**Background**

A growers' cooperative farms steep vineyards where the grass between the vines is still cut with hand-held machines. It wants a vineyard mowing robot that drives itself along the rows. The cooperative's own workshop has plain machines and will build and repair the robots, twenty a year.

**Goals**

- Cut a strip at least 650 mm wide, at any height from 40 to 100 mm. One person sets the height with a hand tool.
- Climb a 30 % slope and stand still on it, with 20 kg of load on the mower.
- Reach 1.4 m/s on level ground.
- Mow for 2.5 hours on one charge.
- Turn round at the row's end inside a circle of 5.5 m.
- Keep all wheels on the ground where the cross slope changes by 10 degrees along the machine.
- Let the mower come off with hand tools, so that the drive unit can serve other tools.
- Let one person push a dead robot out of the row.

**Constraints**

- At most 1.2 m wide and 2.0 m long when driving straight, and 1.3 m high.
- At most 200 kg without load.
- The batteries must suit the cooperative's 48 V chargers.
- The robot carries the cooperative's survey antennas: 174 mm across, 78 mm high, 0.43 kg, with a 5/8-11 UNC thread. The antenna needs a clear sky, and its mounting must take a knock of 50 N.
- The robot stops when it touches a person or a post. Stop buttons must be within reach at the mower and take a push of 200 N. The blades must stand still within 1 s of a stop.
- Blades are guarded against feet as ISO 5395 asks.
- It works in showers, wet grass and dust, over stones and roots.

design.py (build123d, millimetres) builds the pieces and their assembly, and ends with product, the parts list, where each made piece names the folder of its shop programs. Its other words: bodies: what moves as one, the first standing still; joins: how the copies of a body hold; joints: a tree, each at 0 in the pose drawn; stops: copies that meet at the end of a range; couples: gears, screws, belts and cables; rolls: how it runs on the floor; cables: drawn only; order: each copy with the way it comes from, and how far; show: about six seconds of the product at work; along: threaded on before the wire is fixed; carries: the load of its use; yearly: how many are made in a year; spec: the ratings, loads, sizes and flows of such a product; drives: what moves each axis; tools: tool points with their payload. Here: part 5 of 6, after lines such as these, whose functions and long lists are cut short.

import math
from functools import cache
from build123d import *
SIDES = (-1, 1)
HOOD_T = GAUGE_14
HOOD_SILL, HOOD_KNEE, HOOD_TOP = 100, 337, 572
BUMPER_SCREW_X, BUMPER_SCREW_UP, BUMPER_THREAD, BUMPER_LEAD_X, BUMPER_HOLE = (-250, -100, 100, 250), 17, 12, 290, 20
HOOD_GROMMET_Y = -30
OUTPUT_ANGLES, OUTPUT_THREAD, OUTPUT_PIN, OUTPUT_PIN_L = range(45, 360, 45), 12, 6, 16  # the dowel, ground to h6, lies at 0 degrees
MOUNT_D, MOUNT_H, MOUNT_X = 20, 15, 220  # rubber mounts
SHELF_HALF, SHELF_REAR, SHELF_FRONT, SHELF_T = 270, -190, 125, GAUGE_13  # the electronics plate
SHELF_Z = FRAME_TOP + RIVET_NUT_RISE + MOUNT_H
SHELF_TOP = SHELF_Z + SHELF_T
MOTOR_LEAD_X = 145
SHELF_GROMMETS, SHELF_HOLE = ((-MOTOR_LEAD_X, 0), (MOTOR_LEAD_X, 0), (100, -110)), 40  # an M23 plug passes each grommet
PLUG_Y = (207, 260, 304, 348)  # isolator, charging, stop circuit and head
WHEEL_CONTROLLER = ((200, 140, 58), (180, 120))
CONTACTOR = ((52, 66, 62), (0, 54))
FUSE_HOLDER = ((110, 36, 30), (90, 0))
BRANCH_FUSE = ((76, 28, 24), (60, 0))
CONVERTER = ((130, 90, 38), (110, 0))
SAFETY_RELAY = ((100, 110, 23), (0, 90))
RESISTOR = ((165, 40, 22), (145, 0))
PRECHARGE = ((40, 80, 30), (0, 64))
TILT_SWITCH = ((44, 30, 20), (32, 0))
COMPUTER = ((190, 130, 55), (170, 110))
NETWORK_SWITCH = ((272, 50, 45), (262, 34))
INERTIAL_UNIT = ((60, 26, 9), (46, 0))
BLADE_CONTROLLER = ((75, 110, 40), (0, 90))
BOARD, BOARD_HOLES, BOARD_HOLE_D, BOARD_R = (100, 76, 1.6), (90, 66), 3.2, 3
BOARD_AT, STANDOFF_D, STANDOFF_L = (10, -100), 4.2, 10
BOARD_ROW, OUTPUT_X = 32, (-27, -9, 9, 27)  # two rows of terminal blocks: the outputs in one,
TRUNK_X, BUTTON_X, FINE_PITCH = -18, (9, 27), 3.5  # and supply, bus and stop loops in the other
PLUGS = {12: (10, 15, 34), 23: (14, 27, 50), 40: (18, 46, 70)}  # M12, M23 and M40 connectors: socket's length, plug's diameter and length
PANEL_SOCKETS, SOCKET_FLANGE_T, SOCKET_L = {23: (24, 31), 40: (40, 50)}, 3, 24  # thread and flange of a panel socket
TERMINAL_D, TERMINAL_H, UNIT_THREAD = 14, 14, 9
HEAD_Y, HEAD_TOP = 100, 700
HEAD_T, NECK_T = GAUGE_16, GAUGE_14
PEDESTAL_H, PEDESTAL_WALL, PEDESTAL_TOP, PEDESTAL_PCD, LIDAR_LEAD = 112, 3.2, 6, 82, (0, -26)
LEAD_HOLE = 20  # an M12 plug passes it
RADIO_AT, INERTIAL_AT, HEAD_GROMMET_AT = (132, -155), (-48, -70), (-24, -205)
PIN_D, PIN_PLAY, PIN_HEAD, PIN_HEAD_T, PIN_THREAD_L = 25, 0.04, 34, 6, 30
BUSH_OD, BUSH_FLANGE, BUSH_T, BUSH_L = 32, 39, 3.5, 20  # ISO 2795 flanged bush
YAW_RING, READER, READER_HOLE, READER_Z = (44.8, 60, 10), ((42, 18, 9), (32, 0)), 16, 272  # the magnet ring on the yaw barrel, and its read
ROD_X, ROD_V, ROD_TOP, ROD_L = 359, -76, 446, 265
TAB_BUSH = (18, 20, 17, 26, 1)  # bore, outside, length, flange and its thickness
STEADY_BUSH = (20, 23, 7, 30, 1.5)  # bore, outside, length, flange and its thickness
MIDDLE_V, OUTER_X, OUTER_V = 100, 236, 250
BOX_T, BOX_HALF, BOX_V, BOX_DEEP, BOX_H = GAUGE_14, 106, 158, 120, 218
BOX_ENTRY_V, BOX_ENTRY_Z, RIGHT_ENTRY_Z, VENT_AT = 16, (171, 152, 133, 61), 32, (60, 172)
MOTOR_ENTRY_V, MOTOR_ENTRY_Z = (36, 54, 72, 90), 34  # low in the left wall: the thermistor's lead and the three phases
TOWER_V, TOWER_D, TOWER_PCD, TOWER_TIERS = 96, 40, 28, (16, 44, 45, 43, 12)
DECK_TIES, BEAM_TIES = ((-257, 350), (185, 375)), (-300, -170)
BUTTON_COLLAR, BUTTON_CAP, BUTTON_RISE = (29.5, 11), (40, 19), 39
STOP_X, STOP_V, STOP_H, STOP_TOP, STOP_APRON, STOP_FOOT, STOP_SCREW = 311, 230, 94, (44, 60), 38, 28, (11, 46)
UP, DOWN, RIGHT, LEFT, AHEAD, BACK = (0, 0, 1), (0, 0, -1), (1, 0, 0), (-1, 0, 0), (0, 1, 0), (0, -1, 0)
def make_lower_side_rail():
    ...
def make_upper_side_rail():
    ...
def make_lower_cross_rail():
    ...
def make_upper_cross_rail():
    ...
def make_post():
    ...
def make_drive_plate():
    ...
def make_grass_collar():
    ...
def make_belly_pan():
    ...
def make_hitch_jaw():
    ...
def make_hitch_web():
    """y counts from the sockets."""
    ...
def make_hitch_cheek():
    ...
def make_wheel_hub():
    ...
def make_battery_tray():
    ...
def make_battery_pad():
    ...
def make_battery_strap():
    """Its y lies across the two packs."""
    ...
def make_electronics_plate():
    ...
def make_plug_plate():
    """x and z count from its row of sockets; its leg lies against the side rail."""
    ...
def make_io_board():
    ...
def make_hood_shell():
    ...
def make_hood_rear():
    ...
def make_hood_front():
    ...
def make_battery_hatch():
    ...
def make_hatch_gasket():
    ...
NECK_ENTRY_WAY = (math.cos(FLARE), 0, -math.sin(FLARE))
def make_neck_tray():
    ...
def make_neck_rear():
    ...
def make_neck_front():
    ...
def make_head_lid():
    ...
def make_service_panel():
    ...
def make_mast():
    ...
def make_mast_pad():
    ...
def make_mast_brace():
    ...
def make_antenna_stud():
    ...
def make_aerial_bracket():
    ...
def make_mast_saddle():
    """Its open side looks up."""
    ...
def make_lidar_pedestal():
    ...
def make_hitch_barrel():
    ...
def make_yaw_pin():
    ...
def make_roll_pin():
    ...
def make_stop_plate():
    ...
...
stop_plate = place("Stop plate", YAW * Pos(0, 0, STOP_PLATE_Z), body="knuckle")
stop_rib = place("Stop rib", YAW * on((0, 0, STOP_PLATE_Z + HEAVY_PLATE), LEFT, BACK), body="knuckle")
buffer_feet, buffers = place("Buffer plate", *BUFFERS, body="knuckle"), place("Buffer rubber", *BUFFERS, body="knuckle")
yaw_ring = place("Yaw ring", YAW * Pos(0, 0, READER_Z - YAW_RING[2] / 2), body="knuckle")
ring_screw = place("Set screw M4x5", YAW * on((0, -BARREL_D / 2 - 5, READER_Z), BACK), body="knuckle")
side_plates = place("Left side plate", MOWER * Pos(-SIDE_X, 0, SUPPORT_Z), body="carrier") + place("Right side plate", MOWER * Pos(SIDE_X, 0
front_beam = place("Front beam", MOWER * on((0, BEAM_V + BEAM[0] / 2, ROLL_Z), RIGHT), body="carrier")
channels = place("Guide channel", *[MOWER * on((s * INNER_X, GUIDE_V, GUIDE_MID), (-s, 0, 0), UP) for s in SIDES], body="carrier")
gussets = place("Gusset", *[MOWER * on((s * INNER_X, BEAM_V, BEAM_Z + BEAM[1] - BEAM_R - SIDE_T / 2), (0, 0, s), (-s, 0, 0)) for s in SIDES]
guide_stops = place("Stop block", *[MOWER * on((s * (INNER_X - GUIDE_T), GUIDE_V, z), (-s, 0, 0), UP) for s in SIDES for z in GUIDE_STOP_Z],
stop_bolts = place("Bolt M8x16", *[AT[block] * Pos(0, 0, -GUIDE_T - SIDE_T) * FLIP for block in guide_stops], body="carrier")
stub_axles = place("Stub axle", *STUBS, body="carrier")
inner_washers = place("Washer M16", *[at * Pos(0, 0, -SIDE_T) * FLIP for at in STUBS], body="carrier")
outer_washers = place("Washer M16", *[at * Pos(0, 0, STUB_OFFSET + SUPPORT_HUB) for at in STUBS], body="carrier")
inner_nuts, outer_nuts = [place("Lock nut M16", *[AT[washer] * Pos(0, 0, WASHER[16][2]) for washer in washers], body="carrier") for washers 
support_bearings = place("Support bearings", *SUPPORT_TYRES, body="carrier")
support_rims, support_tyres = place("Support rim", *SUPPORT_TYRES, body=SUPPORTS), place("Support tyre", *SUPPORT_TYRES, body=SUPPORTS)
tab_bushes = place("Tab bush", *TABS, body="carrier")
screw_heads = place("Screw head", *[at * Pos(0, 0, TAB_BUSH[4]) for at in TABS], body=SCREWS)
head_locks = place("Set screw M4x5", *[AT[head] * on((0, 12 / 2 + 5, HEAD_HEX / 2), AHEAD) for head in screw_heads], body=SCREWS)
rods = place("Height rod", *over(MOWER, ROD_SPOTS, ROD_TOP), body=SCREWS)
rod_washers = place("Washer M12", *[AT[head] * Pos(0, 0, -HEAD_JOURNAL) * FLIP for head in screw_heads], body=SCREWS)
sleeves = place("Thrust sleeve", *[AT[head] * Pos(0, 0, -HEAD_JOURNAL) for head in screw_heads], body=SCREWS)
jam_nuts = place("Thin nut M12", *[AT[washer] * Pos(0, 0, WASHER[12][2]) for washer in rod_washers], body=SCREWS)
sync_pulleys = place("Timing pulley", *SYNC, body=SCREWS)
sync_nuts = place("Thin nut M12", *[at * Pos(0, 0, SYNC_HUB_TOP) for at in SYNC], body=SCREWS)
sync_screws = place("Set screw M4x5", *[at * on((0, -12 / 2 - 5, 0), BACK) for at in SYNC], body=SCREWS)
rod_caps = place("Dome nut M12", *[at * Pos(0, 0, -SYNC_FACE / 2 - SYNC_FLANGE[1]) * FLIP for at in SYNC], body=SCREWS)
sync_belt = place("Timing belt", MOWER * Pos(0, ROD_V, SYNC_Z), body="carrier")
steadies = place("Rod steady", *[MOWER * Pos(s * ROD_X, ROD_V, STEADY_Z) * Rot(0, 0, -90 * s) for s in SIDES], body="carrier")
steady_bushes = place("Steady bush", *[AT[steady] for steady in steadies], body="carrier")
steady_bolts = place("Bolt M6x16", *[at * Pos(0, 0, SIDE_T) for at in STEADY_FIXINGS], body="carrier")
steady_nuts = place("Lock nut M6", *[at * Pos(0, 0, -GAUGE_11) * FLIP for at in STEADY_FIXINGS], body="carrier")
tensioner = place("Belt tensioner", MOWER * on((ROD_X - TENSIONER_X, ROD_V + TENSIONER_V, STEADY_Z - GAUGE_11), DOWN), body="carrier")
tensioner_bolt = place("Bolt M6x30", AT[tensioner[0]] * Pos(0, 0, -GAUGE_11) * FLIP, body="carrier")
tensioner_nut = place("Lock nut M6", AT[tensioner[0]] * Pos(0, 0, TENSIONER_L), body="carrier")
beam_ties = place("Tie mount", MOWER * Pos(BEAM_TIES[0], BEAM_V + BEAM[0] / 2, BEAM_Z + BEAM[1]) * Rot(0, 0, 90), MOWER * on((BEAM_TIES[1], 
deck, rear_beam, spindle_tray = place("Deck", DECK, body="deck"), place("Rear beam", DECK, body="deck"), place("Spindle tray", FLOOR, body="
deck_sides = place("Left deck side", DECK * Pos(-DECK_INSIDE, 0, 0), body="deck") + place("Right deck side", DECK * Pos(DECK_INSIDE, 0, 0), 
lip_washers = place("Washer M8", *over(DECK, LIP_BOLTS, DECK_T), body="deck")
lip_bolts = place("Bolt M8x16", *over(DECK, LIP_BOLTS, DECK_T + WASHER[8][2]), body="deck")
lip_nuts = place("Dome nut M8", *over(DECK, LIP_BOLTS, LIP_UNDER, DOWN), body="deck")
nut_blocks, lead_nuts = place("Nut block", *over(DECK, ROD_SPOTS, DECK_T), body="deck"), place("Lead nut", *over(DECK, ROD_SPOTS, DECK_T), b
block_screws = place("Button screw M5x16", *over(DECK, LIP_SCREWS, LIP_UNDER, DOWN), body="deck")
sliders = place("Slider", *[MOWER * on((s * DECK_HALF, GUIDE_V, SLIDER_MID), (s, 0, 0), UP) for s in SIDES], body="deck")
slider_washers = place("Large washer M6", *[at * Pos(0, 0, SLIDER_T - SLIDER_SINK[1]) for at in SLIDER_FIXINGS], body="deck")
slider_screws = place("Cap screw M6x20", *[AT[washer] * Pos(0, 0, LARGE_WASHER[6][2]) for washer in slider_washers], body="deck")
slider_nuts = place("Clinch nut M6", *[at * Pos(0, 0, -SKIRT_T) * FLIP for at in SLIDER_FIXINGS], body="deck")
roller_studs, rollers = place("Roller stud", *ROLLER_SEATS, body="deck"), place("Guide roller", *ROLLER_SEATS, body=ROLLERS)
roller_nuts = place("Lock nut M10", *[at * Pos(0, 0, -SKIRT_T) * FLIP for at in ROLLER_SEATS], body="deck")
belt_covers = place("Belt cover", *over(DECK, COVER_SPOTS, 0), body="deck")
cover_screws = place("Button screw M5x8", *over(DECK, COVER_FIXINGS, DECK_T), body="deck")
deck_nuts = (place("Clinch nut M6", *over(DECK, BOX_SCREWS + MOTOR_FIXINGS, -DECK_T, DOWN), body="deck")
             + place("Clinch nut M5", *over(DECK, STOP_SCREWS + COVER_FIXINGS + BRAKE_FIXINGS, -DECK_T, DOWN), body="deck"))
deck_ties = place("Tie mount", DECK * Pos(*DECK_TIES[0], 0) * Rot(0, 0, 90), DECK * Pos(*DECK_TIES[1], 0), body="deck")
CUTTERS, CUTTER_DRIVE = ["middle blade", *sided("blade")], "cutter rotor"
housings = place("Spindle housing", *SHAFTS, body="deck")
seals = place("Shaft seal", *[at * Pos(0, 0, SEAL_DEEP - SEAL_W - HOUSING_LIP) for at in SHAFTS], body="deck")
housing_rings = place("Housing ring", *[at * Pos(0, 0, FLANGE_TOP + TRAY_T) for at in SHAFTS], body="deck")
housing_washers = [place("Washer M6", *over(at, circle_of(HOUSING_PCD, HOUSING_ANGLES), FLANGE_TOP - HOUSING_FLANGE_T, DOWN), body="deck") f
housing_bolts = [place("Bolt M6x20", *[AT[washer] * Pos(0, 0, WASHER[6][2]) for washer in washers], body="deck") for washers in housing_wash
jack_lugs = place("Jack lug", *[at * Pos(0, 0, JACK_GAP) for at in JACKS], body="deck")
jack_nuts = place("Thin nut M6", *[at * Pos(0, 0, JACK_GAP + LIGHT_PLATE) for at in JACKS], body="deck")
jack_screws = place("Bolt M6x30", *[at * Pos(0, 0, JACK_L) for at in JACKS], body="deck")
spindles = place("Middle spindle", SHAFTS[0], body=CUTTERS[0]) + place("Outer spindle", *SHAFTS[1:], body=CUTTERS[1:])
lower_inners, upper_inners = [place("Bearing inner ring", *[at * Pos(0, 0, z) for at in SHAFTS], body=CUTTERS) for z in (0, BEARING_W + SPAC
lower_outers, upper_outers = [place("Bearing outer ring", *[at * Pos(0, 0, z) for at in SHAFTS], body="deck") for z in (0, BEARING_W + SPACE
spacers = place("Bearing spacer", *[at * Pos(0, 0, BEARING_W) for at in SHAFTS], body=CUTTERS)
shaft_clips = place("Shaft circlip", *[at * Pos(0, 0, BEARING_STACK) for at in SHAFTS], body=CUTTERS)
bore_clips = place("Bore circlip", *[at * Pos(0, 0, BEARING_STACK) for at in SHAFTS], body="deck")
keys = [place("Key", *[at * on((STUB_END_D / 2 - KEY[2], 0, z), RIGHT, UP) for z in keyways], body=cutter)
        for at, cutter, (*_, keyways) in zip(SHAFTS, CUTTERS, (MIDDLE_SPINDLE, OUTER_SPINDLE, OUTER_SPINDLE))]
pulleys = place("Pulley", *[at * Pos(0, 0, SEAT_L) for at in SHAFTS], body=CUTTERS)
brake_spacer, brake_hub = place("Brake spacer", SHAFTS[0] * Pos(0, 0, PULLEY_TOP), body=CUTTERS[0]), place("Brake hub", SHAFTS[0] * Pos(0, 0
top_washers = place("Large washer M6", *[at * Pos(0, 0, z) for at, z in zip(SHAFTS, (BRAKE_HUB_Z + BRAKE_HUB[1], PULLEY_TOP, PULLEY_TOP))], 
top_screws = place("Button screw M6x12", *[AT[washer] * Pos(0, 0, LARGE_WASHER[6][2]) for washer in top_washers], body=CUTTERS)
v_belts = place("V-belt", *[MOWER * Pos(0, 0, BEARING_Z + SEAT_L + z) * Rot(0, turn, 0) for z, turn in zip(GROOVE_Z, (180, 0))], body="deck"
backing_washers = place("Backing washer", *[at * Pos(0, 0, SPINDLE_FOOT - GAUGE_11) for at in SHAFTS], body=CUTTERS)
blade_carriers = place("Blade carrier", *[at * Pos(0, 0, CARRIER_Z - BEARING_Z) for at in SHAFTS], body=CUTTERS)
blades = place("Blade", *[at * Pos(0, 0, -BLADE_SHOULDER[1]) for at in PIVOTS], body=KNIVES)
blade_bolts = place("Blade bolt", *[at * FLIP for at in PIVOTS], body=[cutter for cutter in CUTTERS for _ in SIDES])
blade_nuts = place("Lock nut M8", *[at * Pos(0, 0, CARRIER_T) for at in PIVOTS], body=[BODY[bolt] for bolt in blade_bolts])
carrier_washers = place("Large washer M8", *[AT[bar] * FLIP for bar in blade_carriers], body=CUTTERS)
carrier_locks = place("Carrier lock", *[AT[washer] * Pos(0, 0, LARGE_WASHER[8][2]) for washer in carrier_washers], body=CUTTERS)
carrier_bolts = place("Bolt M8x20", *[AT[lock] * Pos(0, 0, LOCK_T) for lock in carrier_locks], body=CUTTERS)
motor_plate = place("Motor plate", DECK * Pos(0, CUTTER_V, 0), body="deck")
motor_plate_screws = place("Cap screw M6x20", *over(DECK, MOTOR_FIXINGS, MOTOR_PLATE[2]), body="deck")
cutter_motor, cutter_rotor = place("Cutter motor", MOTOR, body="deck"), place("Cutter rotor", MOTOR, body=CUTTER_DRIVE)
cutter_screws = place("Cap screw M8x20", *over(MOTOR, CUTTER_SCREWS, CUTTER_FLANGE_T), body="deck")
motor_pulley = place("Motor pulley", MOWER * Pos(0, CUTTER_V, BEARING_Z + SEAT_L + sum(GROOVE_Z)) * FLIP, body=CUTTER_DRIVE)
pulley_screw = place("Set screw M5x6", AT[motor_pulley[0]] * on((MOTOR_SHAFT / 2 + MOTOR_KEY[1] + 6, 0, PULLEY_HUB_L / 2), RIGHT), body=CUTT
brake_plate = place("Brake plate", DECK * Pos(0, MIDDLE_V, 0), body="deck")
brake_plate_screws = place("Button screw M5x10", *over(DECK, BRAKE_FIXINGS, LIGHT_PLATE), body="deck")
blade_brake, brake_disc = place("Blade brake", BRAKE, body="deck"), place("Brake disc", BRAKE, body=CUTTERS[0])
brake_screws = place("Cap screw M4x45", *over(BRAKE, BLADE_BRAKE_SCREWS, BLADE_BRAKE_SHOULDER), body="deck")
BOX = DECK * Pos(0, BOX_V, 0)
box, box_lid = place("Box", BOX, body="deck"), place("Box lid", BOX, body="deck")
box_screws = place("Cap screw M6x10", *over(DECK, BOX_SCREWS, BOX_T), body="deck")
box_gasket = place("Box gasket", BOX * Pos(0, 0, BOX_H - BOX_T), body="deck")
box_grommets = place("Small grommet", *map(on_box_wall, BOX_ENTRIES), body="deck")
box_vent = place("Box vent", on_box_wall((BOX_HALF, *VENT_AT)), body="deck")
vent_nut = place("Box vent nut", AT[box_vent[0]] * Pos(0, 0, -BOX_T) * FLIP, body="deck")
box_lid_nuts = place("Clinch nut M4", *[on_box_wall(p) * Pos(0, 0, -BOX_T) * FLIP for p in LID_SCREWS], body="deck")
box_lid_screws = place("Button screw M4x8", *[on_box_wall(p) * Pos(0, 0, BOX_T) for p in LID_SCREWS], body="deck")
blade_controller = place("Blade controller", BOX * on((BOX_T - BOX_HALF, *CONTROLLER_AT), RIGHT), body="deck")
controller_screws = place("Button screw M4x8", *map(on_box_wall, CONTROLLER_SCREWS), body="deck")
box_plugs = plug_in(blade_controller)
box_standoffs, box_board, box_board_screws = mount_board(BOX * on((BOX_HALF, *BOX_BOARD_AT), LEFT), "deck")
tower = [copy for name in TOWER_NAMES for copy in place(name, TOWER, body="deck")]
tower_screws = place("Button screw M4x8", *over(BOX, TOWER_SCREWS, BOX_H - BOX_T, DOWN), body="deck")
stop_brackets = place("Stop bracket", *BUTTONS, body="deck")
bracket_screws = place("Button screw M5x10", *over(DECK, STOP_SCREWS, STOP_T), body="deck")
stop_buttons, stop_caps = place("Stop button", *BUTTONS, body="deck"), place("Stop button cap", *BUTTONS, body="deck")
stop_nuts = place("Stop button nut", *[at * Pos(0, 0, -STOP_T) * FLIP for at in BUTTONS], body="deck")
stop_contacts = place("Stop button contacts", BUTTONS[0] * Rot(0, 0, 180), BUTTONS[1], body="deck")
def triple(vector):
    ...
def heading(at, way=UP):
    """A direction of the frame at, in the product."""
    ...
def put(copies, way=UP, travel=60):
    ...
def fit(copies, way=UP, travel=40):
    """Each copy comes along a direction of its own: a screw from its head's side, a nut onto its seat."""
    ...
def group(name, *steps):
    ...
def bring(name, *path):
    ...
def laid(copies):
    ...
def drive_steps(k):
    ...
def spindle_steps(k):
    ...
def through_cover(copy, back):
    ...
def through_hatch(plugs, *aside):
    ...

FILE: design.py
def steady_steps(k):
    name, adjuster = sided("steady")[k], fit(tensioner) + fit(tensioner_bolt) + fit(tensioner_nut)
    return [*group(name, put([steadies[k]]), fit([steady_bushes[k]]), adjuster if k else []), *bring(name, (0, 0, -70))]


def blade_steps(k):
    name, pair = f"{CUTTERS[k]} carrier", slice(2 * k, 2 * k + 2)
    return [*group(name, put([blade_carriers[k]]), put(blades[pair], DOWN), fit(blade_bolts[pair]), fit(blade_nuts[pair])), *bring(name, (0, 0, -15))]


def stop_steps(k):
    name = sided("stop button")[k]
    return [*group(name, put([stop_brackets[k]]), put([stop_buttons[k], stop_caps[k]]), fit([stop_nuts[k]], travel=100), put([stop_contacts[k]], DOWN, 90)), *bring(name, (0, 0, 40))]


FORWARD = heading(MOWER, AHEAD)
ORDER = [
    *put(pan), *put(lower_rails), *put(lower_crosses), *put(posts),
    *[step for name, plate, collar in zip(sided("drive plate"), drive_plates, collars) for step in group(name, put([plate]), fit([collar])) + bring(name, (0, 0, 180))],
    *put(jaws[:1]), *put(web), *put(cheeks), *put(jaws[1:]), *put(plug_plate), *put(upper_rails), *put(upper_crosses),
    *group("battery tray", put(battery_tray), fit(strap_nuts)), *bring("battery tray", (0, 0, 240)), *fit(rivet_nuts),
    *drive_steps(0), *drive_steps(1), *fit(motor_plugs), *fit(hitch_sockets + hood_sockets), *fit(hitch_socket_nuts + hood_socket_nuts), *fit(release_knob, travel=60), *fit(release_nut, travel=50),
    *fit(yaw_reader), *fit(reader_screws),
    *put(pad), *put(packs, travel=230), *put(straps, travel=230), *fit(strap_screws),
    *[step for parts in zip(mount_feet, mount_rubbers, mount_tops) for step in put(parts)],
    *group("electronics", put(shelf), fit(shelf_standoffs, DOWN), fit(shelf_grommets), put(shelf_units), fit(shelf_screws), put(shelf_board), fit(shelf_board_screws), fit(shelf_plugs)),
    *bring("electronics", (0, 0, 60)), *fit(shelf_nuts),
    *group("hood", put(hood_shell), fit(hood_rear), fit(hood_front), fit(neck_nuts), fit(hatch_nuts), fit(hood_grommet), fit(key_switch), fit(key_nut), fit(key_contacts, DOWN), fit(charge_socket), fit(charge_screws),
           fit(isolator, DOWN), fit(isolator_nut), fit(isolator_key), fit(reset_button), fit(reset_nut), fit(reset_contacts, DOWN), fit(bumper), fit(bumper_screws), fit(blanking_plugs), fit(flat_aerial),
           group("neck", put(neck_tray), fit(neck_walls, BACK), fit(head_nuts), fit(neck_grommet), fit(rocker), fit(network_switch), fit(network_screws)),
           bring("neck", (0, 0, 40)), fit(neck_screws, travel=20), put(computer, travel=140), fit(computer_screws), fit(neck_plugs, travel=15),
           group("head", put(head_lid), fit(lid_grommets), put(mast), fit(mast_pad, DOWN), fit(mast_washer), fit(mast_bolt), put(brace, RIGHT, 20), fit(brace_screws), fit(brace_nuts), fit(panel), fit(panel_screws), fit(panel_nuts),
                 fit(antenna_stud), fit(mast_tie), put(aerial_bracket, AHEAD, 20), fit(saddle, DOWN), fit(saddle_screws), fit(saddle_nuts, travel=20), fit(whip), fit(whip_nut), fit(dome),
                 group("lidar", put(pedestal), fit(inserts), fit(dowels), fit(lidar), fit(tripod_screw, travel=130)), bring("lidar", (0, 0, 40)), fit(pedestal_screws),
                 fit(radio), fit(receiver), fit(inertial_unit), fit(lid_unit_screws)),
           bring("head", (0, 0, 150)), fit(head_screws)),
    *bring("hood", (0, 0, 420)), *fit(hood_washers), *fit(hood_bolts), *through_hatch(hood_plugs, (-45, 0, 0), (0, 0, 100), (-60, 0, 0)), *through_hatch(pack_plugs),
    *group("hatch", put(hatch), fit(hatch_gasket, DOWN)), *bring("hatch", (0, 150, 0)), *fit(hatch_screws),
    *[step for k in (0, 1) for step in put([drive_rims[k], drive_tyres[k]], heading(DRIVES[k]), 90) + fit(wheel_bolts[k], travel=100)],
    *group("mower", put(front_beam), fit(barrels[1:], travel=100), *[put([plate], heading(MOWER, (s, 0, 0)), 90) for s, plate in zip(SIDES, side_plates)], fit(channels), put(gussets, DOWN), fit(roll_bushes), fit(tab_bushes),
           fit(stub_axles), fit(inner_washers), fit(inner_nuts), fit(beam_ties, travel=20),
           group("knuckle", put(barrels[:1]), put(stop_plate, DOWN), put(stop_rib, -FORWARD, 20), put(roll_pin, -FORWARD, 20), fit(yaw_ring), fit(ring_screw), fit(yaw_bushes), *[fit(parts) for parts in zip(buffer_feet, buffers)]),
           bring("knuckle", FORWARD * 170), fit(roll_washer), fit(roll_bolt),
           group("deck", group("deck top", put(deck), fit(deck_nuts)), bring("deck top", (0, 0, 60)), group("tray", put(spindle_tray), put(jack_lugs)), bring("tray", (0, 0, -180)),
                 *[group(name, put([plate]), fit(slider_nuts[2 * k:2 * k + 2])) + bring(name, heading(MOWER, (90 * SIDES[k], 0, 0))) for k, (name, plate) in enumerate(zip(sided("deck side"), deck_sides))],
                 fit(sliders), fit(slider_washers), fit(slider_screws), *[fit(parts) for parts in zip(roller_studs, rollers)], fit(roller_nuts),
                 spindle_steps(0), spindle_steps(1), spindle_steps(2), *[through_cover(nut, 10) + through_cover(screw, 25) for nut, screw in zip(jack_nuts, jack_screws)],
                 group("cutter drive", put(cutter_motor + cutter_rotor), put(motor_pulley, DOWN), fit(pulley_screw), put(motor_plate, DOWN), fit(cutter_screws, travel=200)),
                 bring("cutter drive", (0, 0, 70)), fit(motor_plate_screws), laid(v_belts),
                 fit(brake_spacer), fit(keys[0][1:], travel=20), fit(brake_plate), fit(brake_hub), fit(top_washers), fit(top_screws), put(blade_brake + brake_disc), fit(brake_screws, travel=60), fit(brake_plate_screws),
                 fit(belt_covers), fit(cover_screws), put(rear_beam), fit(lip_washers), fit(lip_bolts), fit(lip_nuts),
                 *[group(name, put([block]), put([nut], DOWN)) + bring(name, (0, 0, 70)) for name, block, nut in zip(sided("nut block"), nut_blocks, lead_nuts)], fit(block_screws),
                 group("box", put(box), fit(box_lid_nuts), fit(box_standoffs, DOWN), fit(box_grommets), fit(box_vent), fit(vent_nut), fit(blade_controller), fit(controller_screws), fit(box_board), fit(box_board_screws), fit(box_plugs)),
                 bring("box", (0, 0, 70)), fit(box_screws, travel=240),
                 group("box lid", put(box_lid), put(box_gasket, DOWN, 230), fit(tower), fit(tower_screws)), bring("box lid", (0, 0, 230)), fit(box_lid_screws),
                 stop_steps(0), stop_steps(1), fit(bracket_screws, travel=110), fit(deck_ties)),
           bring("deck", (0, 0, -500)), put(guide_stops[::2], DOWN, 110), fit(guide_stops[1::2], travel=120), fit(stop_bolts),
           fit(screw_heads), fit(sleeves, DOWN), fit(rod_washers), fit(jam_nuts), fit(rods, travel=ROD_L), fit(head_locks), fit(sync_nuts, DOWN),
           steady_steps(0), steady_steps(1), fit(steady_bolts), fit(steady_nuts, travel=20), fit(sync_pulleys, DOWN), fit(sync_screws), fit(rod_caps), laid(sync_belt),
           *[fit(parts, travel=120) for parts in zip(support_bearings, support_rims, support_tyres)], fit(outer_washers), fit(outer_nuts)),
    *bring("mower", FORWARD * -120), *fit(yaw_pin, travel=200), *fit(yaw_washer), *fit(yaw_nut), *[{"put": [plug], "path": [[0, -12, 0], [s * 70, 0, 0], [0, 0, 900]]} for s, plug in zip(SIDES, hitch_plugs)],
    *fit(backing_washers, DOWN, 15), *blade_steps(0), *blade_steps(1), *blade_steps(2), *fit(carrier_washers, travel=15), *fit(carrier_locks, travel=15), *fit(carrier_bolts, travel=25),
]


# ================================================================ cables
def port(copy, name):
    """Where a lead leaves a unit's plug, terminal or entry."""
    size, point, way = PORTS[copy.rsplit("-", 1)[0]][name]
    reach = PLUGS[size][0] + PLUGS[size][2] if size in PLUGS else TERMINAL_H if size else 1
    return (AT[copy] * Pos(Vector(point) + Vector(way) * reach)).position


TERMINALS = {"supply": (TRUNK_X - 3 * FINE_PITCH, 1), "bus": (TRUNK_X - FINE_PITCH, 1), "trunk": (TRUNK_X, 1), "left stop": (BUTTON_X[0], 1), "right stop": (BUTTON_X[1], 1)}
TERMINALS |= {f"output {k}": (x, -1) for k, x in enumerate(OUTPUT_X, 1)}


def terminal(board, name, out=0):
    """The wire entry of a terminal block, or a point in front of it."""
    x, row = TERMINALS[name]
    return (AT[board[0]] * Pos(x, row * (BOARD_ROW + 5 + out), BOARD[2] + 4)).position


def mower(*points):
    return [(MOWER * Pos(p)).position for p in points]


def run(body, d, *corners):
    """Stations along straight runs, with each corner rounded to five diameters, or to what its runs leave."""
    points = [Vector(p) for p in corners]
    legs = [b - a for a, b in zip(points, points[1:])]
    turns = [0, *[math.tan(math.radians(a.get_angle(b)) / 2) for a, b in zip(legs, legs[1:])], 0]
    room = [leg.length / max(turns[k] + turns[k + 1], 1e-6) for k, leg in enumerate(legs)]
    backs = [0, *[turns[k] * min(5 * d, room[k - 1], room[k]) for k in range(1, len(legs))], 0]
    stations = [(points[0], legs[0].normalized())]
    for k, leg in enumerate(legs):
        way = leg.normalized()
        stations += [(p, way) for p in (points[k] + way * backs[k], points[k + 1] - way * backs[k + 1])]
    return [[body, triple(p), triple(way)] for k, (p, way) in enumerate(stations) if not k or (p - stations[k - 1][0]).length > 0.5]


def lead(d, colour, *corners, body="traction unit"):
    return {"d": d, "finish": f"{colour} rubber", "through": run(body, d, *corners)}


def above(point, z):
    return Vector(point.X, point.Y, z)


def hop(d, colour, start, end, z, *between):
    """From one upright plug to another, across at the height z."""
    return lead(d, colour, start, above(start, z), *[(*p, z) for p in between], above(end, z), end)


def ahead(point, by):
    return point + Vector(0, by, 0)


controller, first_contactor, second_contactor, fuse, charge_fuse, converter_fuse, mower_fuse, converter, relay, resistor, precharge, diode, tilt_switch = shelf_units
switch, brain, cutter_drive = network_switch[0], computer[0], blade_controller[0]
DUCT, RISER, LID_DUCT = Vector(*SHELF_GROMMETS[2], SHELF_TOP), Vector(0, HOOD_GROMMET_Y, HOOD_TOP), Vector(HEAD_GROMMET_AT[0], HEAD_Y + HEAD_GROMMET_AT[1], HEAD_TOP)
CHARGE_BACK, RELEASE_BACK = (AT[charge_socket[0]] * Pos(0, 0, -28)).position, (AT[release_knob[0]] * Pos(0, 0, -RELEASE_DEEP)).position
KEY_BACK, RESET_BACK = [(AT[contacts[0]] * Pos(0, 0, -CONTACTS_DEEP)).position for contacts in (key_contacts, reset_contacts)]
ROCKER_TAGS = [(AT[rocker[0]] * Pos(s * 3.5, 0, -17)).position for s in SIDES]
LOOM_Y = 150  # the leads from the plug plate rise here


def dropping(point, z):
    return [above(point, z), point]


def through_duct(d, colour, start, offset, *onward):
    """From the hitch's web up through the electronics plate."""
    hole = DUCT + Vector(*offset, 0)
    return lead(d, colour, start, ahead(start, 50), above(hole, start.Z), above(hole, Vector(onward[0]).Z), *onward)


def from_hitch(d, colour, k, offset, *onward):
    return through_duct(d, colour, (AT[hitch_sockets[k]] * Pos(offset[0] / 2, offset[1] / 2, -SOCKET_L)).position, offset, *onward)


def from_plug_plate(d, colour, k, side, lane, low, high, *onward):
    """From the back of a socket under the plug plate, and up to the electronics plate."""
    back = (AT[hood_sockets[k]] * Pos(side, 0, -SOCKET_L)).position
    return lead(d, colour, back, above(back, low), (lane, LOOM_Y, low), (lane, LOOM_Y, high), *onward)


def to_plug_plate(d, colour, k, side, *before):
    """A lead of the hood's own loom, which ends in one of its four plugs."""
    return lead(d, colour, *before, *dropping(port(hood_sockets[k], "plug") + Vector(side, 0, 0), 385))


def pack_lead(colour, k, side, *onward):
    plug = port(packs[k], "power") + Vector(side, 0, 0)
    return lead(8, colour, plug, above(plug, 470), *onward)


def drive_leads(k):
    s, side = SIDES[k], ("left", "right")[k]
    duct, phases, coil, signal = Vector(s * MOTOR_LEAD_X, 0, SHELF_Z), port(wheel_motors[k], "phases"), port(wheel_brakes[k], "coil"), port(wheel_encoders[k], "signal")
    coil_duct, signal_duct, output = duct + Vector(-s * 4, -9, 0), duct + Vector(-s * 4, 9, 0), terminal(shelf_board, f"output {1 + 3 * k}")
    lever, knob = port(wheel_brakes[k], "release"), RELEASE_BACK + Vector(s * 5, 0, 0)
    return [hop(9, "orange", phases, port(controller, side), 500),
            lead(4.5, "green", signal, above(signal, 292), above(signal_duct, 325), above(signal_duct, 470), *dropping(port(controller, f"{side}_encoder"), 470)),
            lead(4, "grey", coil, above(coil, 305), above(coil_duct, 330), above(coil_duct, 365), (s * 112, -28, 400), (s * 52, -40, 440), (s * 52, -165, 400), ahead(output, -28), output),
            lead(5, "black", lever, lever + Vector(s * 70, 0, 0), (s * 180, -90, lever.Z), ahead(knob, 75), knob)]  # Bowden cable


def umbilical(d, colour, k, lane, *onward):
    """From a hitch plug over the yaw and roll axes, along the beam and over the deck's lift."""
    s, plug = SIDES[k], port(hitch_sockets[k], "plug") + Vector(lane[0], 0, lane[1])
    x, z = lane
    rise = [plug, ahead(plug, -20), plug + Vector(s * 42, -20, 42), plug + Vector(s * 42, -20, 95)]
    beam = mower((-105, 482 + x, 330), (-105, 482 + x, 266 + z), (BEAM_TIES[0] + x, 482 + x, 266 + z), (BEAM_TIES[0] + x, 482 + x, 303 + z), (BEAM_TIES[0] + x, 425, 303 + z))
    tied = mower((DECK_TIES[0][0] + x, 365, 239 + z), (DECK_TIES[0][0] + x, 262, 239 + z))
    return {"d": d, "finish": f"{colour} rubber", "through": run("traction unit", d, *rise) + run("carrier", d, *beam) + run("deck", d, *tied, *onward)}


def in_box(*points):
    return [(BOX * Pos(p)).position for p in points]


def arch(k, shift, reach):
    """Up from the deck and through one of the box's left entries."""
    z = BOX_ENTRY_Z[k]
    return in_box((-215 - shift, 57, z - 35), (-160, BOX_ENTRY_V, z), (reach, BOX_ENTRY_V, z))


def onto_controller(name, straight):
    return [port(cutter_drive, name) + heading(MOWER, RIGHT) * straight, port(cutter_drive, name)]


def onto_box_board(name, straight):
    return [terminal(box_board, name, straight), terminal(box_board, name)]

def cutter_lead(k):
    name, v, out, start = CUTTER_LEADS[k], MOTOR_ENTRY_V[k], 165 - 10 * k, port(cutter_motor[0], CUTTER_LEADS[k])
    return lead(6 if k else 3, "black", start, start + heading(MOWER, LEFT) * (out - 82), *in_box((-out, v, MOTOR_ENTRY_Z), (-25, v, MOTOR_ENTRY_Z)), *onto_controller(name, 25 if k else 38), body="deck")


def blue_loop(name, router_port, shift):
    start, end, entry = port(radio[0], name), port(switch, router_port), AT[neck_grommet[0]].position + Vector(0, shift, 0)
    way = Vector(NECK_ENTRY_WAY)
    return lead(5, "#1478e6", start, start + Vector(40, 0, 0), (300 + shift, -45, 650), (318 + shift, -42, 545 + shift), entry + way * 45, entry - way * 30, (150, 0, 630), ahead(end, 35), end)


WHIP_FOOT, LIDAR_FOOT = (AT[whip[0]] * Pos(0, 0, -WHIP_THREAD)).position, (LIDAR * Pos(*LIDAR_LEAD, 0)).position
# 48 V rail, 100 A: two fused packs in parallel, each on a touch-proof plug > main fuse > isolator > two contactors in series > wheel controller
#   (2 x 60 A; 15 A a motor, 30 A peak, on the orange leads; chopper to the braking resistor), and > 60 A fuse > left hitch socket, three poles a
#   side > blade controller (80 A) > cutter motor (36 A, 70 A peak, on three leads of 6 mm2; its thermistor makes the controller cut back).
#   The precharge unit bridges the first contactor with 22 ohm (2.4 A), and lets it close when the controllers stand at 90 % of the packs' voltage.
#   The charge socket feeds the packs through a diode, so that its poles are dead, a 30 A fuse and the main fuse.
# 24 V rail, 8 A: isolator > 10 A fuse > converter > safety relay; > rocker switch > computer and network switch, which feeds lidar and radio over
#   Ethernet; > right hitch socket > box board > three lamps (outputs 1 to 3) and the blade controller's enable (output 4).
# Stop circuit: two channels run from the safety relay through the right hitch socket and the box board's copper to one NC contact of each button,
#   and back. The bumper, the tilt switch, the key switch and the brake release knob have two channels each too. Any channel, or a pulled plug,
#   makes the relay drop both contactors, the hood board's supply with the wheel brakes (0.5 A each, outputs 1 and 4) and the blade brake (0.8 A,
#   on its own pair through the right hitch socket), whatever the software does. The blade brake stops 500 J in 0.7 s.
#   The relay pulls in again only when the reset button is pressed and let go, and the blade controller then waits for a new enable.
#   Near people and posts the controller keeps to 0.8 m/s at most, and to less downhill; braking tests set both limits.
# Signals: wheel encoders and yaw reader > wheel controller; CAN from it and RS-485 from both boards > computer; inertial unit > computer;
#   dome > receiver > radio > flat aerial; whip > network switch. The aerials' leads are coaxial: each screen is the way back.
# The hood's loom ends in four plugs on the plug plate, 100 to 240 behind the hatch: isolator, charging, stop circuit and head. With these
#   pulled the hood lifts off, and fuses and terminals lie open from above.
# The hood's board leaves its two stop button terminals spare.
# The hood sheds rain, and drains and breathes through the gap round the belly pan, 240 under the electronics plate.
# The grommets outside the hood are filled with sealant round their leads, and box, covers and plates are bedded on it
CABLES = [
    *[pack_lead("red", k, -5, (-110 + 12 * k, 300 - 40 * k, 470), (-150, 150 - 12 * k, 450), *dropping(port(fuse, "line"), 440)) for k in (0, 1)],
    *[pack_lead("black", k, 5, (10 * SIDES[k], 200, 456), *dropping(port(controller, "minus"), 456)) for k in (0, 1)],
    from_plug_plate(8, "red", 0, -9, 250, 180, 400, (200, 135, 480), (-190, 135, 480), *dropping(port(fuse, "load"), 440)),
    to_plug_plate(8, "red", 0, -6, port(isolator[0], "load"), ahead(port(isolator[0], "load"), -170), (185, PLUG_Y[0], 490)),
    to_plug_plate(8, "red", 0, 6, port(isolator[0], "line"), ahead(port(isolator[0], "line"), -150), (200, PLUG_Y[0] + 12, 490)),
    from_plug_plate(8, "red", 0, 9, 275, 180, 385, (235, 110, 455), port(second_contactor, "line")),
    lead(8, "red", port(second_contactor, "load"), port(first_contactor, "line")),
    lead(8, "red", port(first_contactor, "load"), port(controller, "plus")),
    hop(3.5, "red", port(first_contactor, "line"), port(precharge, "line"), 488, (-40, 70)),
    hop(3.5, "red", port(first_contactor, "load"), port(precharge, "load"), 482, (-30, 60)),
    lead(6, "red", port(first_contactor, "load"), (110, 62, 432), (112, 20, 432), (232, 16, 432), port(mower_fuse, "line")),
    from_hitch(6, "red", 0, (6, 8), (118, -32, 430), (192, -32, 430), port(mower_fuse, "load")),
    from_hitch(6, "black", 0, (-6, 8), (64, -40, 428), (35, -30, 428), (35, 45, 428), port(controller, "minus")),
    from_hitch(5, "grey", 1, (10, 0), *dropping(port(relay, "stops"), 436)),
    from_hitch(4, "red", 1, (6, -9), *dropping(port(relay, "brake"), 444)),
    from_hitch(4, "grey", 1, (-10, 0), (70, -40, 385), terminal(shelf_board, "bus", 24), terminal(shelf_board, "bus")),
    from_hitch(4, "grey", 1, (-6, -9), *dropping(port(converter, "mower"), 462)),
    through_duct(4, "green", port(yaw_reader[0], "signal"), (0, 0), *dropping(port(controller, "hitch"), 476)),
    hop(6, "red", port(second_contactor, "line"), port(converter_fuse, "line"), 468, (150, 115), (-130, 115)),
    hop(3.5, "red", port(converter_fuse, "load"), port(converter, "line"), 448),
    hop(3.5, "black", port(controller, "minus"), port(converter, "line"), 462, (-150, 90)),
    *[to_plug_plate(5, colour, 1, 4 * s, CHARGE_BACK + Vector(0, 0, 8 * s), (0, -100, 440 + 8 * s), (60, -70, 525 + 4 * s), (150, 200, 525 + 4 * s)) for s, colour in zip(SIDES, ("black", "red"))],
    from_plug_plate(5, "red", 1, 4, 262, 168, 395, (190, 125, 494), (-30, 100, 494), (-50, -120, 480), *dropping(port(diode, "line"), 425)),
    from_plug_plate(5, "black", 1, -4, 238, 168, 440, (60, 125, 445), port(controller, "minus")),
    hop(5, "red", port(diode, "load"), port(charge_fuse, "line"), 440, (-185, -120)),
    hop(5, "red", port(charge_fuse, "load"), port(fuse, "load"), 412),
    *drive_leads(0), *drive_leads(1),
    hop(5, "black", port(controller, "resistor"), port(resistor, "line"), 472),
    hop(4, "grey", port(converter, "relay"), port(relay, "supply"), 452),
    lead(4, "grey", *dropping(port(relay, "board"), 438)[::-1], (20, -42, 438), terminal(shelf_board, "supply", 24), terminal(shelf_board, "supply")),
    hop(4, "grey", port(relay, "first"), port(precharge, "demand"), 460),
    hop(4, "grey", port(precharge, "coil"), port(first_contactor, "coil"), 482),
    hop(4, "grey", port(relay, "second"), port(second_contactor, "coil"), 472),
    hop(3, "grey", port(tilt_switch, "contacts"), port(relay, "tilt"), 430),
    from_plug_plate(6, "grey", 2, 0, 287, 158, 375, (250, 100, 440), *dropping(port(relay, "hood"), 445)),
    through_duct(4, "grey", RELEASE_BACK + Vector(0, 0, 6), (0, -12), *dropping(port(relay, "release"), 454)),
    to_plug_plate(4, "grey", 2, -4, KEY_BACK, KEY_BACK + Vector(0, 30, -5), (70, -50, 545), (150, 240, 540)),
    to_plug_plate(4, "grey", 2, 0, RESET_BACK, ahead(RESET_BACK, -60), (180, PLUG_Y[2], 505)),
    to_plug_plate(4, "grey", 2, 4, port(bumper[0], "contacts"), ahead(port(bumper[0], "contacts"), -22), (BUMPER_LEAD_X, 429, 385)),
    from_plug_plate(5, "grey", 3, 4, 297, 151, 370, (190, 105, 505), (-100, -5, 512), *dropping(port(converter, "head"), 490)),
    from_plug_plate(4, "violet", 3, -4, 268, 151, 390, (180, 110, 510), *dropping(port(controller, "bus"), 500)),
    from_plug_plate(4, "violet", 3, 0, 280, 145, 380, (175, 95, 510), (-8, -35, 490), terminal(shelf_board, "bus", 20), terminal(shelf_board, "bus")),
    to_plug_plate(5, "grey", 3, 4, ROCKER_TAGS[1], ahead(ROCKER_TAGS[1], 40), (146, -30, 657), RISER + Vector(-6, -4, 85), RISER + Vector(-6, -4, -30), (130, 300, 545)),
    lead(4, "grey", ROCKER_TAGS[0], ahead(ROCKER_TAGS[0], 105), ahead(port(brain, "supply"), -25), port(brain, "supply")),
    lead(4, "grey", ROCKER_TAGS[0], ahead(ROCKER_TAGS[0], 100), ahead(port(switch, "supply"), 25), port(switch, "supply")),
    *[to_plug_plate(4, "violet", 3, -2 * k - 2, port(brain, name), ahead(port(brain, name), -15), above(RISER + shift, 602), above(RISER + shift, 550), (120 - 8 * k, 300, 550))
      for k, (name, shift) in enumerate((("bus", Vector(-3, 6, 0)), ("board", Vector(6, -2, 0))))],
    lead(5, "blue", port(brain, "network"), ahead(port(brain, "network"), -28), ahead(port(switch, "computer"), 28), port(switch, "computer")),
    lead(6, "black", LIDAR_FOOT, above(LIDAR_FOOT, 665), (-115, 100, 665), ahead(port(switch, "lidar"), 50), port(switch, "lidar")),
    lead(3, "#d88a58", port(inertial_unit[0], "data"), (-72, -120, 706), (-45, -135, 722), LID_DUCT + Vector(-2, 0, 28), LID_DUCT + Vector(-2, 0, -35), (-95, -15, 665), ahead(port(brain, "inertial"), -25), port(brain, "inertial")),
    lead(3, "white", WHIP_FOOT, above(WHIP_FOOT, 765), LID_DUCT + Vector(2, 0, 65), port(switch, "aerial")),
    lead(3, "#d8b088", port(dome[0], "lead"), (78, -160, 1032), (78, -172, 1002), (2, -187, 985), (2, -187, 925), (2, -179, 860), (2, -179, 818), (85, -165, 818), (200, -22, 772), (200, -55, 767), port(receiver[0], "antenna")),
    lead(3, "black", port(receiver[0], "data"), *dropping(port(radio[0], "receiver"), port(receiver[0], "data").Z)),
    lead(3, "black", port(radio[0], "aerial"), ahead(port(radio[0], "aerial"), -24), (160, -160, 703), (185, -152, 640), (182, -122, 570), port(flat_aerial[0], "lead") + FLANK * 35, port(flat_aerial[0], "lead")),
    blue_loop("network", "radio", -3), blue_loop("corrections", "receiver", 3),
    umbilical(6, "red", 0, (-3.2, 3), *arch(0, -3, -20), *onto_controller("plus", 30)),
    umbilical(6, "black", 0, (3.2, 3), *arch(1, 3, -15), *onto_controller("minus", 35)),
    umbilical(6, "black", 1, (3, -3.2), *arch(2, 0, 10), *in_box((35, 30, 35)), *onto_box_board("trunk", 40)),
    umbilical(4, "red", 1, (-3, -3.2), *mower((-250, 150, 250), (-170, MIDDLE_V, 257)), port(blade_brake[0], "coil")),
    *[cutter_lead(k) for k in range(len(CUTTER_LEADS))],
    lead(4, "grey", *onto_controller("enable", 40)[::-1], *in_box((40, 87, 175)), *onto_box_board("output 4", 26), body="deck"),
    *[lead(2.5, "grey", *in_box((3 * (k - 1), TOWER_V, BOX_H), (3 * (k - 1), TOWER_V, 192)), *onto_box_board(f"output {k + 1}", 43), body="deck") for k in range(3)],
    lead(4, "white", port(stop_contacts[0], "lead"), *mower((-262, STOP_V, 285), (-268, 175, 245), (-235, 185, 290)), *in_box((-200, BOX_ENTRY_V, 72), *[(x, BOX_ENTRY_V, BOX_ENTRY_Z[3]) for x in (-140, 0)], (50, 69, 50)),
         *onto_box_board("left stop", 25), body="deck"),
    lead(4, "white", port(stop_contacts[1], "lead"), *mower((258, STOP_V, 285), (222, DECK_TIES[1][1], 239), (150, DECK_TIES[1][1], 239)),
         *in_box(*[(x, BOX_ENTRY_V, RIGHT_ENTRY_Z) for x in (140, 60)], (55, 87, 25)), *onto_box_board("right stop", 50), body="deck"),
]


if __name__ == "__main__":
    assembly = Compound(children=[
        *[at * make_belly_pan() for at in PLACES["Belly pan"]],  # Belly pan
        *[at * make_lower_side_rail() for at in PLACES["Lower side rail"]],  # Lower side rail
        *[at * make_upper_side_rail() for at in PLACES["Upper side rail"]],  # Upper side rail
        *[at * make_lower_cross_rail() for at in PLACES["Lower cross rail"]],  # Lower cross rail
        *[at * make_upper_cross_rail() for at in PLACES["Upper cross rail"]],  # Upper cross rail
        *[at * make_post() for at in PLACES["Post"]],  # Post
        *[at * make_drive_plate() for at in PLACES["Drive plate"]],  # Drive plate
        *[at * make_grass_collar() for at in PLACES["Grass collar"]],  # Grass collar
        *[at * make_hitch_jaw() for at in PLACES["Hitch jaw"]],  # Hitch jaw
        *[at * make_hitch_web() for at in PLACES["Hitch web"]],  # Hitch web
        *[at * make_hitch_cheek() for at in PLACES["Hitch cheek"]],  # Hitch cheek
        *[at * make_plug_plate() for at in PLACES["Plug plate"]],  # Plug plate
        *[at * make_battery_tray() for at in PLACES["Battery tray"]],  # Battery tray
        *[at * make_rivet_nut() for at in PLACES["Rivet nut"]],  # Rivet nut
        *[at * make_gear_housing() for at in PLACES["Gear housing"]],  # Gear housing
        *[at * make_gear_output() for at in PLACES["Gear output"]],  # Gear output
        *[at * make_gear_input() for at in PLACES["Gear input"]],  # Gear input
        *[at * make_wheel_motor() for at in PLACES["Wheel motor"]],  # Wheel motor
        *[at * make_wheel_rotor() for at in PLACES["Wheel rotor"]],  # Wheel rotor
        *[at * make_wheel_brake() for at in PLACES["Wheel brake"]],  # Wheel brake

        *[at * make_wheel_encoder() for at in PLACES["Wheel encoder"]],  # Wheel encoder
        *[at * make_wheel_hub() for at in PLACES["Wheel hub"]],  # Wheel hub
        *[at * make_dowel(OUTPUT_PIN, OUTPUT_PIN_L) for at in PLACES["Hub dowel"]],  # Hub dowel
        *[at * make_drive_rim() for at in PLACES["Drive rim"]],  # Drive rim
        *[at * make_drive_tyre() for at in PLACES["Drive tyre"]],  # Drive tyre
        *[at * make_plug(40) for at in PLACES["M40 plug"]],  # M40 plug
        *[at * make_plug(23) for at in PLACES["M23 plug"]],  # M23 plug
        *[at * make_plug(12) for at in PLACES["M12 plug"]],  # M12 plug
        *[at * make_battery_pad() for at in PLACES["Battery pad"]],  # Battery pad
        *[at * make_battery_pack() for at in PLACES["Battery pack"]],  # Battery pack
        *[at * make_battery_strap() for at in PLACES["Battery strap"]],  # Battery strap
        *[at * make_panel_socket("Hitch socket") for at in PLACES["Hitch socket"]],  # Hitch socket
        *[at * make_panel_socket("Signal socket") for at in PLACES["Signal socket"]],  # Signal socket
        *[at * make_panel_socket("Charge lead socket") for at in PLACES["Charge lead socket"]],  # Charge lead socket
        *[at * make_panel_socket("Isolator socket") for at in PLACES["Isolator socket"]],  # Isolator socket
        *[at * make_thin_nut(PANEL_SOCKETS[40][0], 5, 46) for at in PLACES["Isolator socket nut"]],  # Isolator socket nut
        *[at * make_thin_nut(PANEL_SOCKETS[23][0], 5, 30) for at in PLACES["Socket nut"]],  # Socket nut
        *[at * make_plug(23) for at in PLACES["Signal plug"]],  # Signal plug
        *[at * make_release_knob() for at in PLACES["Release knob"]],  # Release knob
        *[at * make_operator_nut() for at in PLACES["Release knob nut"]],  # Release knob nut
        *[at * make_unit("Yaw reader", READER) for at in PLACES["Yaw reader"]],  # Yaw reader
        *[at * make_mount_plate() for at in PLACES["Mount plate"]],  # Mount plate
        *[at * make_mount_rubber(MOUNT_H - MOUNT_PLATE) for at in PLACES["Mount rubber"]],  # Mount rubber
        *[at * make_electronics_plate() for at in PLACES["Electronics plate"]],  # Electronics plate
        *[at * make_grommet(SHELF_HOLE, 32, SHELF_T) for at in PLACES["Shelf grommet"]],  # Shelf grommet
        *[at * make_unit("Wheel controller", WHEEL_CONTROLLER, 6) for at in PLACES["Wheel controller"]],  # Wheel controller
        *[at * make_unit("Contactor", CONTACTOR) for at in PLACES["Contactor"]],  # Contactor
        *[at * make_unit("Fuse holder", FUSE_HOLDER) for at in PLACES["Fuse holder"]],  # Fuse holder
        *[at * make_unit("Charge fuse", BRANCH_FUSE) for at in PLACES["Charge fuse"]],  # Charge fuse
        *[at * make_unit("Converter fuse", BRANCH_FUSE) for at in PLACES["Converter fuse"]],  # Converter fuse
        *[at * make_unit("Mower fuse", BRANCH_FUSE) for at in PLACES["Mower fuse"]],  # Mower fuse
        *[at * make_unit("Converter", CONVERTER, 3) for at in PLACES["Converter"]],  # Converter
        *[at * make_unit("Safety relay", SAFETY_RELAY) for at in PLACES["Safety relay"]],  # Safety relay
        *[at * make_unit("Braking resistor", RESISTOR, 1) for at in PLACES["Braking resistor"]],  # Braking resistor
        *[at * make_unit("Precharge unit", PRECHARGE) for at in PLACES["Precharge unit"]],  # Precharge unit
        *[at * make_unit("Charge diode", BRANCH_FUSE) for at in PLACES["Charge diode"]],  # Charge diode
        *[at * make_unit("Tilt switch", TILT_SWITCH) for at in PLACES["Tilt switch"]],  # Tilt switch
        *[at * make_washer(3, STANDOFF_D, STANDOFF_L) for at in PLACES["Standoff"]],  # Standoff
        *[at * make_io_board() for at in PLACES["IO board"]],  # IO board
        *[at * make_hood_shell() for at in PLACES["Hood shell"]],  # Hood shell
        *[at * make_hood_rear() for at in PLACES["Hood rear"]],  # Hood rear
        *[at * make_hood_front() for at in PLACES["Hood front"]],  # Hood front
        *[at * make_battery_hatch() for at in PLACES["Battery hatch"]],  # Battery hatch
        *[at * make_hatch_gasket() for at in PLACES["Hatch gasket"]],  # Hatch gasket
        *[at * make_bumper_rail() for at in PLACES["Bumper rail"]],  # Bumper rail
        *[at * make_bumper_cushion() for at in PLACES["Bumper cushion"]],  # Bumper cushion
        *[at * make_reset_button() for at in PLACES["Reset button"]],  # Reset button
        *[at * make_operator_nut() for at in PLACES["Reset button nut"]],  # Reset button nut
        *[at * make_operator_contacts() for at in PLACES["Reset button contacts"]],  # Reset button contacts
        *[at * make_blanking_plug() for at in PLACES["Blanking plug"]],  # Blanking plug
        *[at * make_grommet(30, 24, HOOD_T) for at in PLACES["Hood grommet"]],  # Hood grommet
        *[at * make_key_switch() for at in PLACES["Key switch"]],  # Key switch
        *[at * make_operator_nut() for at in PLACES["Key switch nut"]],  # Key switch nut
        *[at * make_operator_contacts() for at in PLACES["Key switch contacts"]],  # Key switch contacts
        *[at * make_charge_socket() for at in PLACES["Charge socket"]],  # Charge socket
        *[at * make_charge_cap() for at in PLACES["Charge cap"]],  # Charge cap
        *[at * make_isolator() for at in PLACES["Isolator"]],  # Isolator
        *[at * make_operator_nut() for at in PLACES["Isolator nut"]],  # Isolator nut
        *[at * make_isolator_key() for at in PLACES["Isolator key"]],  # Isolator key
        *[at * make_flat_aerial() for at in PLACES["Flat aerial"]],  # Flat aerial
        *[at * make_neck_tray() for at in PLACES["Neck tray"]],  # Neck tray
        *[at * make_neck_rear() for at in PLACES["Neck rear"]],  # Neck rear
        *[at * make_neck_front() for at in PLACES["Neck front"]],  # Neck front
        *[at * make_grommet(LEAD_HOLE, 15, NECK_T) for at in PLACES["Head grommet"]],  # Head grommet
        *[at * make_rocker_switch() for at in PLACES["Rocker switch"]],  # Rocker switch
        *[at * make_unit("Network switch", NETWORK_SWITCH) for at in PLACES["Network switch"]],  # Network switch
        *[at * make_unit("Computer", COMPUTER) for at in PLACES["Computer"]],  # Computer
        *[at * make_head_lid() for at in PLACES["Head lid"]],  # Head lid
        *[at * make_grommet(LEAD_HOLE, 15, HEAD_T) for at in PLACES["Lid grommet"]],  # Lid grommet
        *[at * make_service_panel() for at in PLACES["Service panel"]],  # Service panel
        *[at * make_grommet(12, 8, BOX_T) for at in PLACES["Small grommet"]],  # Small grommet
        *[at * make_mast() for at in PLACES["Mast"]],  # Mast
        *[at * make_mast_pad() for at in PLACES["Mast pad"]],  # Mast pad
        *[at * make_mast_brace() for at in PLACES["Mast brace"]],  # Mast brace
        *[at * make_antenna_stud() for at in PLACES["Antenna stud"]],  # Antenna stud
        *[at * make_dome_base() for at in PLACES["Dome base"]],  # Dome base
        *[at * make_dome_cap() for at in PLACES["Dome cap"]],  # Dome cap
        *[at * make_aerial_bracket() for at in PLACES["Aerial bracket"]],  # Aerial bracket
        *[at * make_mast_saddle() for at in PLACES["Mast saddle"]],  # Mast saddle
        *[at * make_whip() for at in PLACES["Whip aerial"]],  # Whip aerial
        *[at * make_lidar_pedestal() for at in PLACES["Lidar pedestal"]],  # Lidar pedestal
        *[at * make_dowel(4, 10) for at in PLACES["Dowel"]],  # Dowel
        *[at * make_lidar_base() for at in PLACES["Lidar base"]],  # Lidar base
        *[at * make_lidar_window() for at in PLACES["Lidar window"]],  # Lidar window
        *[at * make_lidar_cap() for at in PLACES["Lidar cap"]],  # Lidar cap
        *[at * make_tripod_screw() for at in PLACES["Tripod screw"]],  # Tripod screw
        *[at * make_radio() for at in PLACES["Radio"]],  # Radio
        *[at * make_receiver() for at in PLACES["Receiver"]],  # Receiver
        *[at * make_unit("Inertial unit", INERTIAL_UNIT) for at in PLACES["Inertial unit"]],  # Inertial unit
        *[at * make_yaw_pin() for at in PLACES["Yaw pin"]],  # Yaw pin
        *[at * make_hitch_barrel() for at in PLACES["Hitch barrel"]],  # Hitch barrel
        *[at * make_flanged_bush(PIN_D, BUSH_OD, BUSH_L, BUSH_FLANGE, BUSH_T) for at in PLACES["Hitch bush"]],  # Hitch bush
        *[at * make_roll_pin() for at in PLACES["Roll pin"]],  # Roll pin
        *[at * make_stop_plate() for at in PLACES["Stop plate"]],  # Stop plate
        *[at * make_stop_rib() for at in PLACES["Stop rib"]],  # Stop rib
        *[at * make_yaw_ring() for at in PLACES["Yaw ring"]],  # Yaw ring
        *[at * make_mount_plate() for at in PLACES["Buffer plate"]],  # Buffer plate
        *[at * make_mount_rubber(MOUNT_H) for at in PLACES["Buffer rubber"]],  # Buffer rubber
        *[at * make_left_side_plate() for at in PLACES["Left side plate"]],  # Left side plate
        *[at * make_right_side_plate() for at in PLACES["Right side plate"]],  # Right side plate
        *[at * make_front_beam() for at in PLACES["Front beam"]],  # Front beam
        *[at * make_guide_channel() for at in PLACES["Guide channel"]],  # Guide channel
        *[at * make_gusset() for at in PLACES["Gusset"]],  # Gusset
        *[at * make_stop_block() for at in PLACES["Stop block"]],  # Stop block
        *[at * make_stub_axle() for at in PLACES["Stub axle"]],  # Stub axle
        *[at * make_support_bearings() for at in PLACES["Support bearings"]],  # Support bearings
        *[at * make_support_rim() for at in PLACES["Support rim"]],  # Support rim
        *[at * make_support_tyre() for at in PLACES["Support tyre"]],  # Support tyre
        *[at * make_flanged_bush(*TAB_BUSH) for at in PLACES["Tab bush"]],  # Tab bush
        *[at * make_screw_head() for at in PLACES["Screw head"]],  # Screw head
        *[at * make_threaded_rod() for at in PLACES["Height rod"]],  # Height rod
        *[at * make_thrust_sleeve() for at in PLACES["Thrust sleeve"]],  # Thrust sleeve
        *[at * make_sync_pulley() for at in PLACES["Timing pulley"]],  # Timing pulley
        *[at * make_sync_belt() for at in PLACES["Timing belt"]],  # Timing belt
        *[at * make_rod_steady() for at in PLACES["Rod steady"]],  # Rod steady
        *[at * make_flanged_bush(*STEADY_BUSH) for at in PLACES["Steady bush"]],  # Steady bush
        *[at * make_belt_tensioner() for at in PLACES["Belt tensioner"]],  # Belt tensioner
        *[at * make_tie_mount() for at in PLACES["Tie mount"]],  # Tie mount
        *[at * make_deck() for at in PLACES["Deck"]],  # Deck
        *[at * make_left_deck_side() for at in PLACES["Left deck side"]],  # Left deck side
        *[at * make_right_deck_side() for at in PLACES["Right deck side"]],  # Right deck side
        *[at * make_rear_beam() for at in PLACES["Rear beam"]],  # Rear beam
        *[at * make_spindle_tray() for at in PLACES["Spindle tray"]],  # Spindle tray
        *[at * make_jack_lug() for at in PLACES["Jack lug"]],  # Jack lug
        *[at * make_belt_cover() for at in PLACES["Belt cover"]],  # Belt cover
        *[at * make_nut_block() for at in PLACES["Nut block"]],  # Nut block
        *[at * make_lead_nut() for at in PLACES["Lead nut"]],  # Lead nut
        *[at * make_slider() for at in PLACES["Slider"]],  # Slider
        *[at * make_roller_stud() for at in PLACES["Roller stud"]],  # Roller stud
        *[at * make_guide_roller() for at in PLACES["Guide roller"]],  # Guide roller
        *[at * make_spindle_housing() for at in PLACES["Spindle housing"]],  # Spindle housing
        *[at * make_shaft_seal() for at in PLACES["Shaft seal"]],  # Shaft seal
        *[at * make_housing_ring() for at in PLACES["Housing ring"]],  # Housing ring

        *[at * make_middle_spindle() for at in PLACES["Middle spindle"]],  # Middle spindle
        *[at * make_outer_spindle() for at in PLACES["Outer spindle"]],  # Outer spindle
        *[at * make_inner_ring() for at in PLACES["Bearing inner ring"]],  # Bearing inner ring
        *[at * make_outer_ring() for at in PLACES["Bearing outer ring"]],  # Bearing outer ring
        *[at * make_bearing_spacer() for at in PLACES["Bearing spacer"]],  # Bearing spacer
        *[at * make_shaft_circlip() for at in PLACES["Shaft circlip"]],  # Shaft circlip
        *[at * make_bore_circlip() for at in PLACES["Bore circlip"]],  # Bore circlip
        *[at * make_key() for at in PLACES["Key"]],  # Key
        *[at * make_pulley() for at in PLACES["Pulley"]],  # Pulley
        *[at * make_v_belt() for at in PLACES["V-belt"]],  # V-belt
        *[at * make_backing_washer() for at in PLACES["Backing washer"]],  # Backing washer
        *[at * make_blade_carrier() for at in PLACES["Blade carrier"]],  # Blade carrier
        *[at * make_carrier_lock() for at in PLACES["Carrier lock"]],  # Carrier lock
        *[at * make_blade_bolt() for at in PLACES["Blade bolt"]],  # Blade bolt
        *[at * make_blade() for at in PLACES["Blade"]],  # Blade
        *[at * make_cutter_motor() for at in PLACES["Cutter motor"]],  # Cutter motor
        *[at * make_cutter_rotor() for at in PLACES["Cutter rotor"]],  # Cutter rotor
        *[at * make_motor_plate() for at in PLACES["Motor plate"]],  # Motor plate
        *[at * make_motor_pulley() for at in PLACES["Motor pulley"]],  # Motor pulley
        *[at * make_brake_plate() for at in PLACES["Brake plate"]],  # Brake plate
        *[at * make_brake_spacer() for at in PLACES["Brake spacer"]],  # Brake spacer
        *[at * make_brake_hub() for at in PLACES["Brake hub"]],  # Brake hub
        *[at * make_brake_disc() for at in PLACES["Brake disc"]],  # Brake disc
        *[at * make_blade_brake() for at in PLACES["Blade brake"]],  # Blade brake
        *[at * make_box() for at in PLACES["Box"]],  # Box
        *[at * make_box_lid() for at in PLACES["Box lid"]],  # Box lid
        *[at * make_box_gasket() for at in PLACES["Box gasket"]],  # Box gasket
        *[at * make_box_vent() for at in PLACES["Box vent"]],  # Box vent
        *[at * make_thin_nut(12, 4, 15) for at in PLACES["Box vent nut"]],  # Box vent nut
        *[at * make_unit("Blade controller", BLADE_CONTROLLER, 3) for at in PLACES["Blade controller"]],  # Blade controller
        *[at * make_tower_tier(0) for at in PLACES["Tower base"]],  # Tower base
        *[at * make_tower_tier(1) for at in PLACES["Green lamp"]],  # Green lamp
        *[at * make_tower_tier(2) for at in PLACES["Amber lamp"]],  # Amber lamp
        *[at * make_tower_tier(3) for at in PLACES["Red lamp"]],  # Red lamp
        *[at * make_tower_tier(4) for at in PLACES["Tower cap"]],  # Tower cap
        *[at * make_stop_bracket() for at in PLACES["Stop bracket"]],  # Stop bracket
        *[at * make_operator_body(*BUTTON_COLLAR) for at in PLACES["Stop button"]],  # Stop button
        *[at * make_stop_cap() for at in PLACES["Stop button cap"]],  # Stop button cap
        *[at * make_operator_nut() for at in PLACES["Stop button nut"]],  # Stop button nut
        *[at * make_stop_contacts() for at in PLACES["Stop button contacts"]],  # Stop button contacts
        *[at * make_bolt(6, 16) for at in PLACES["Bolt M6x16"]],  # Bolt M6x16
        *[at * make_bolt(6, 20) for at in PLACES["Bolt M6x20"]],  # Bolt M6x20
        *[at * make_bolt(6, 30) for at in PLACES["Bolt M6x30"]],  # Bolt M6x30
        *[at * make_bolt(8, 16) for at in PLACES["Bolt M8x16"]],  # Bolt M8x16
        *[at * make_bolt(8, 20) for at in PLACES["Bolt M8x20"]],  # Bolt M8x20
        *[at * make_bolt(8, 25) for at in PLACES["Bolt M8x25"]],  # Bolt M8x25
        *[at * make_bolt(10, 20) for at in PLACES["Bolt M10x20"]],  # Bolt M10x20
        *[at * make_bolt(12, 25) for at in PLACES["Bolt M12x25"]],  # Bolt M12x25
        *[at * make_button_screw(4, 8) for at in PLACES["Button screw M4x8"]],  # Button screw M4x8
        *[at * make_button_screw(4, 10) for at in PLACES["Button screw M4x10"]],  # Button screw M4x10
        *[at * make_button_screw(4, 12) for at in PLACES["Button screw M4x12"]],  # Button screw M4x12
        *[at * make_button_screw(5, 8) for at in PLACES["Button screw M5x8"]],  # Button screw M5x8
        *[at * make_button_screw(5, 10) for at in PLACES["Button screw M5x10"]],  # Button screw M5x10
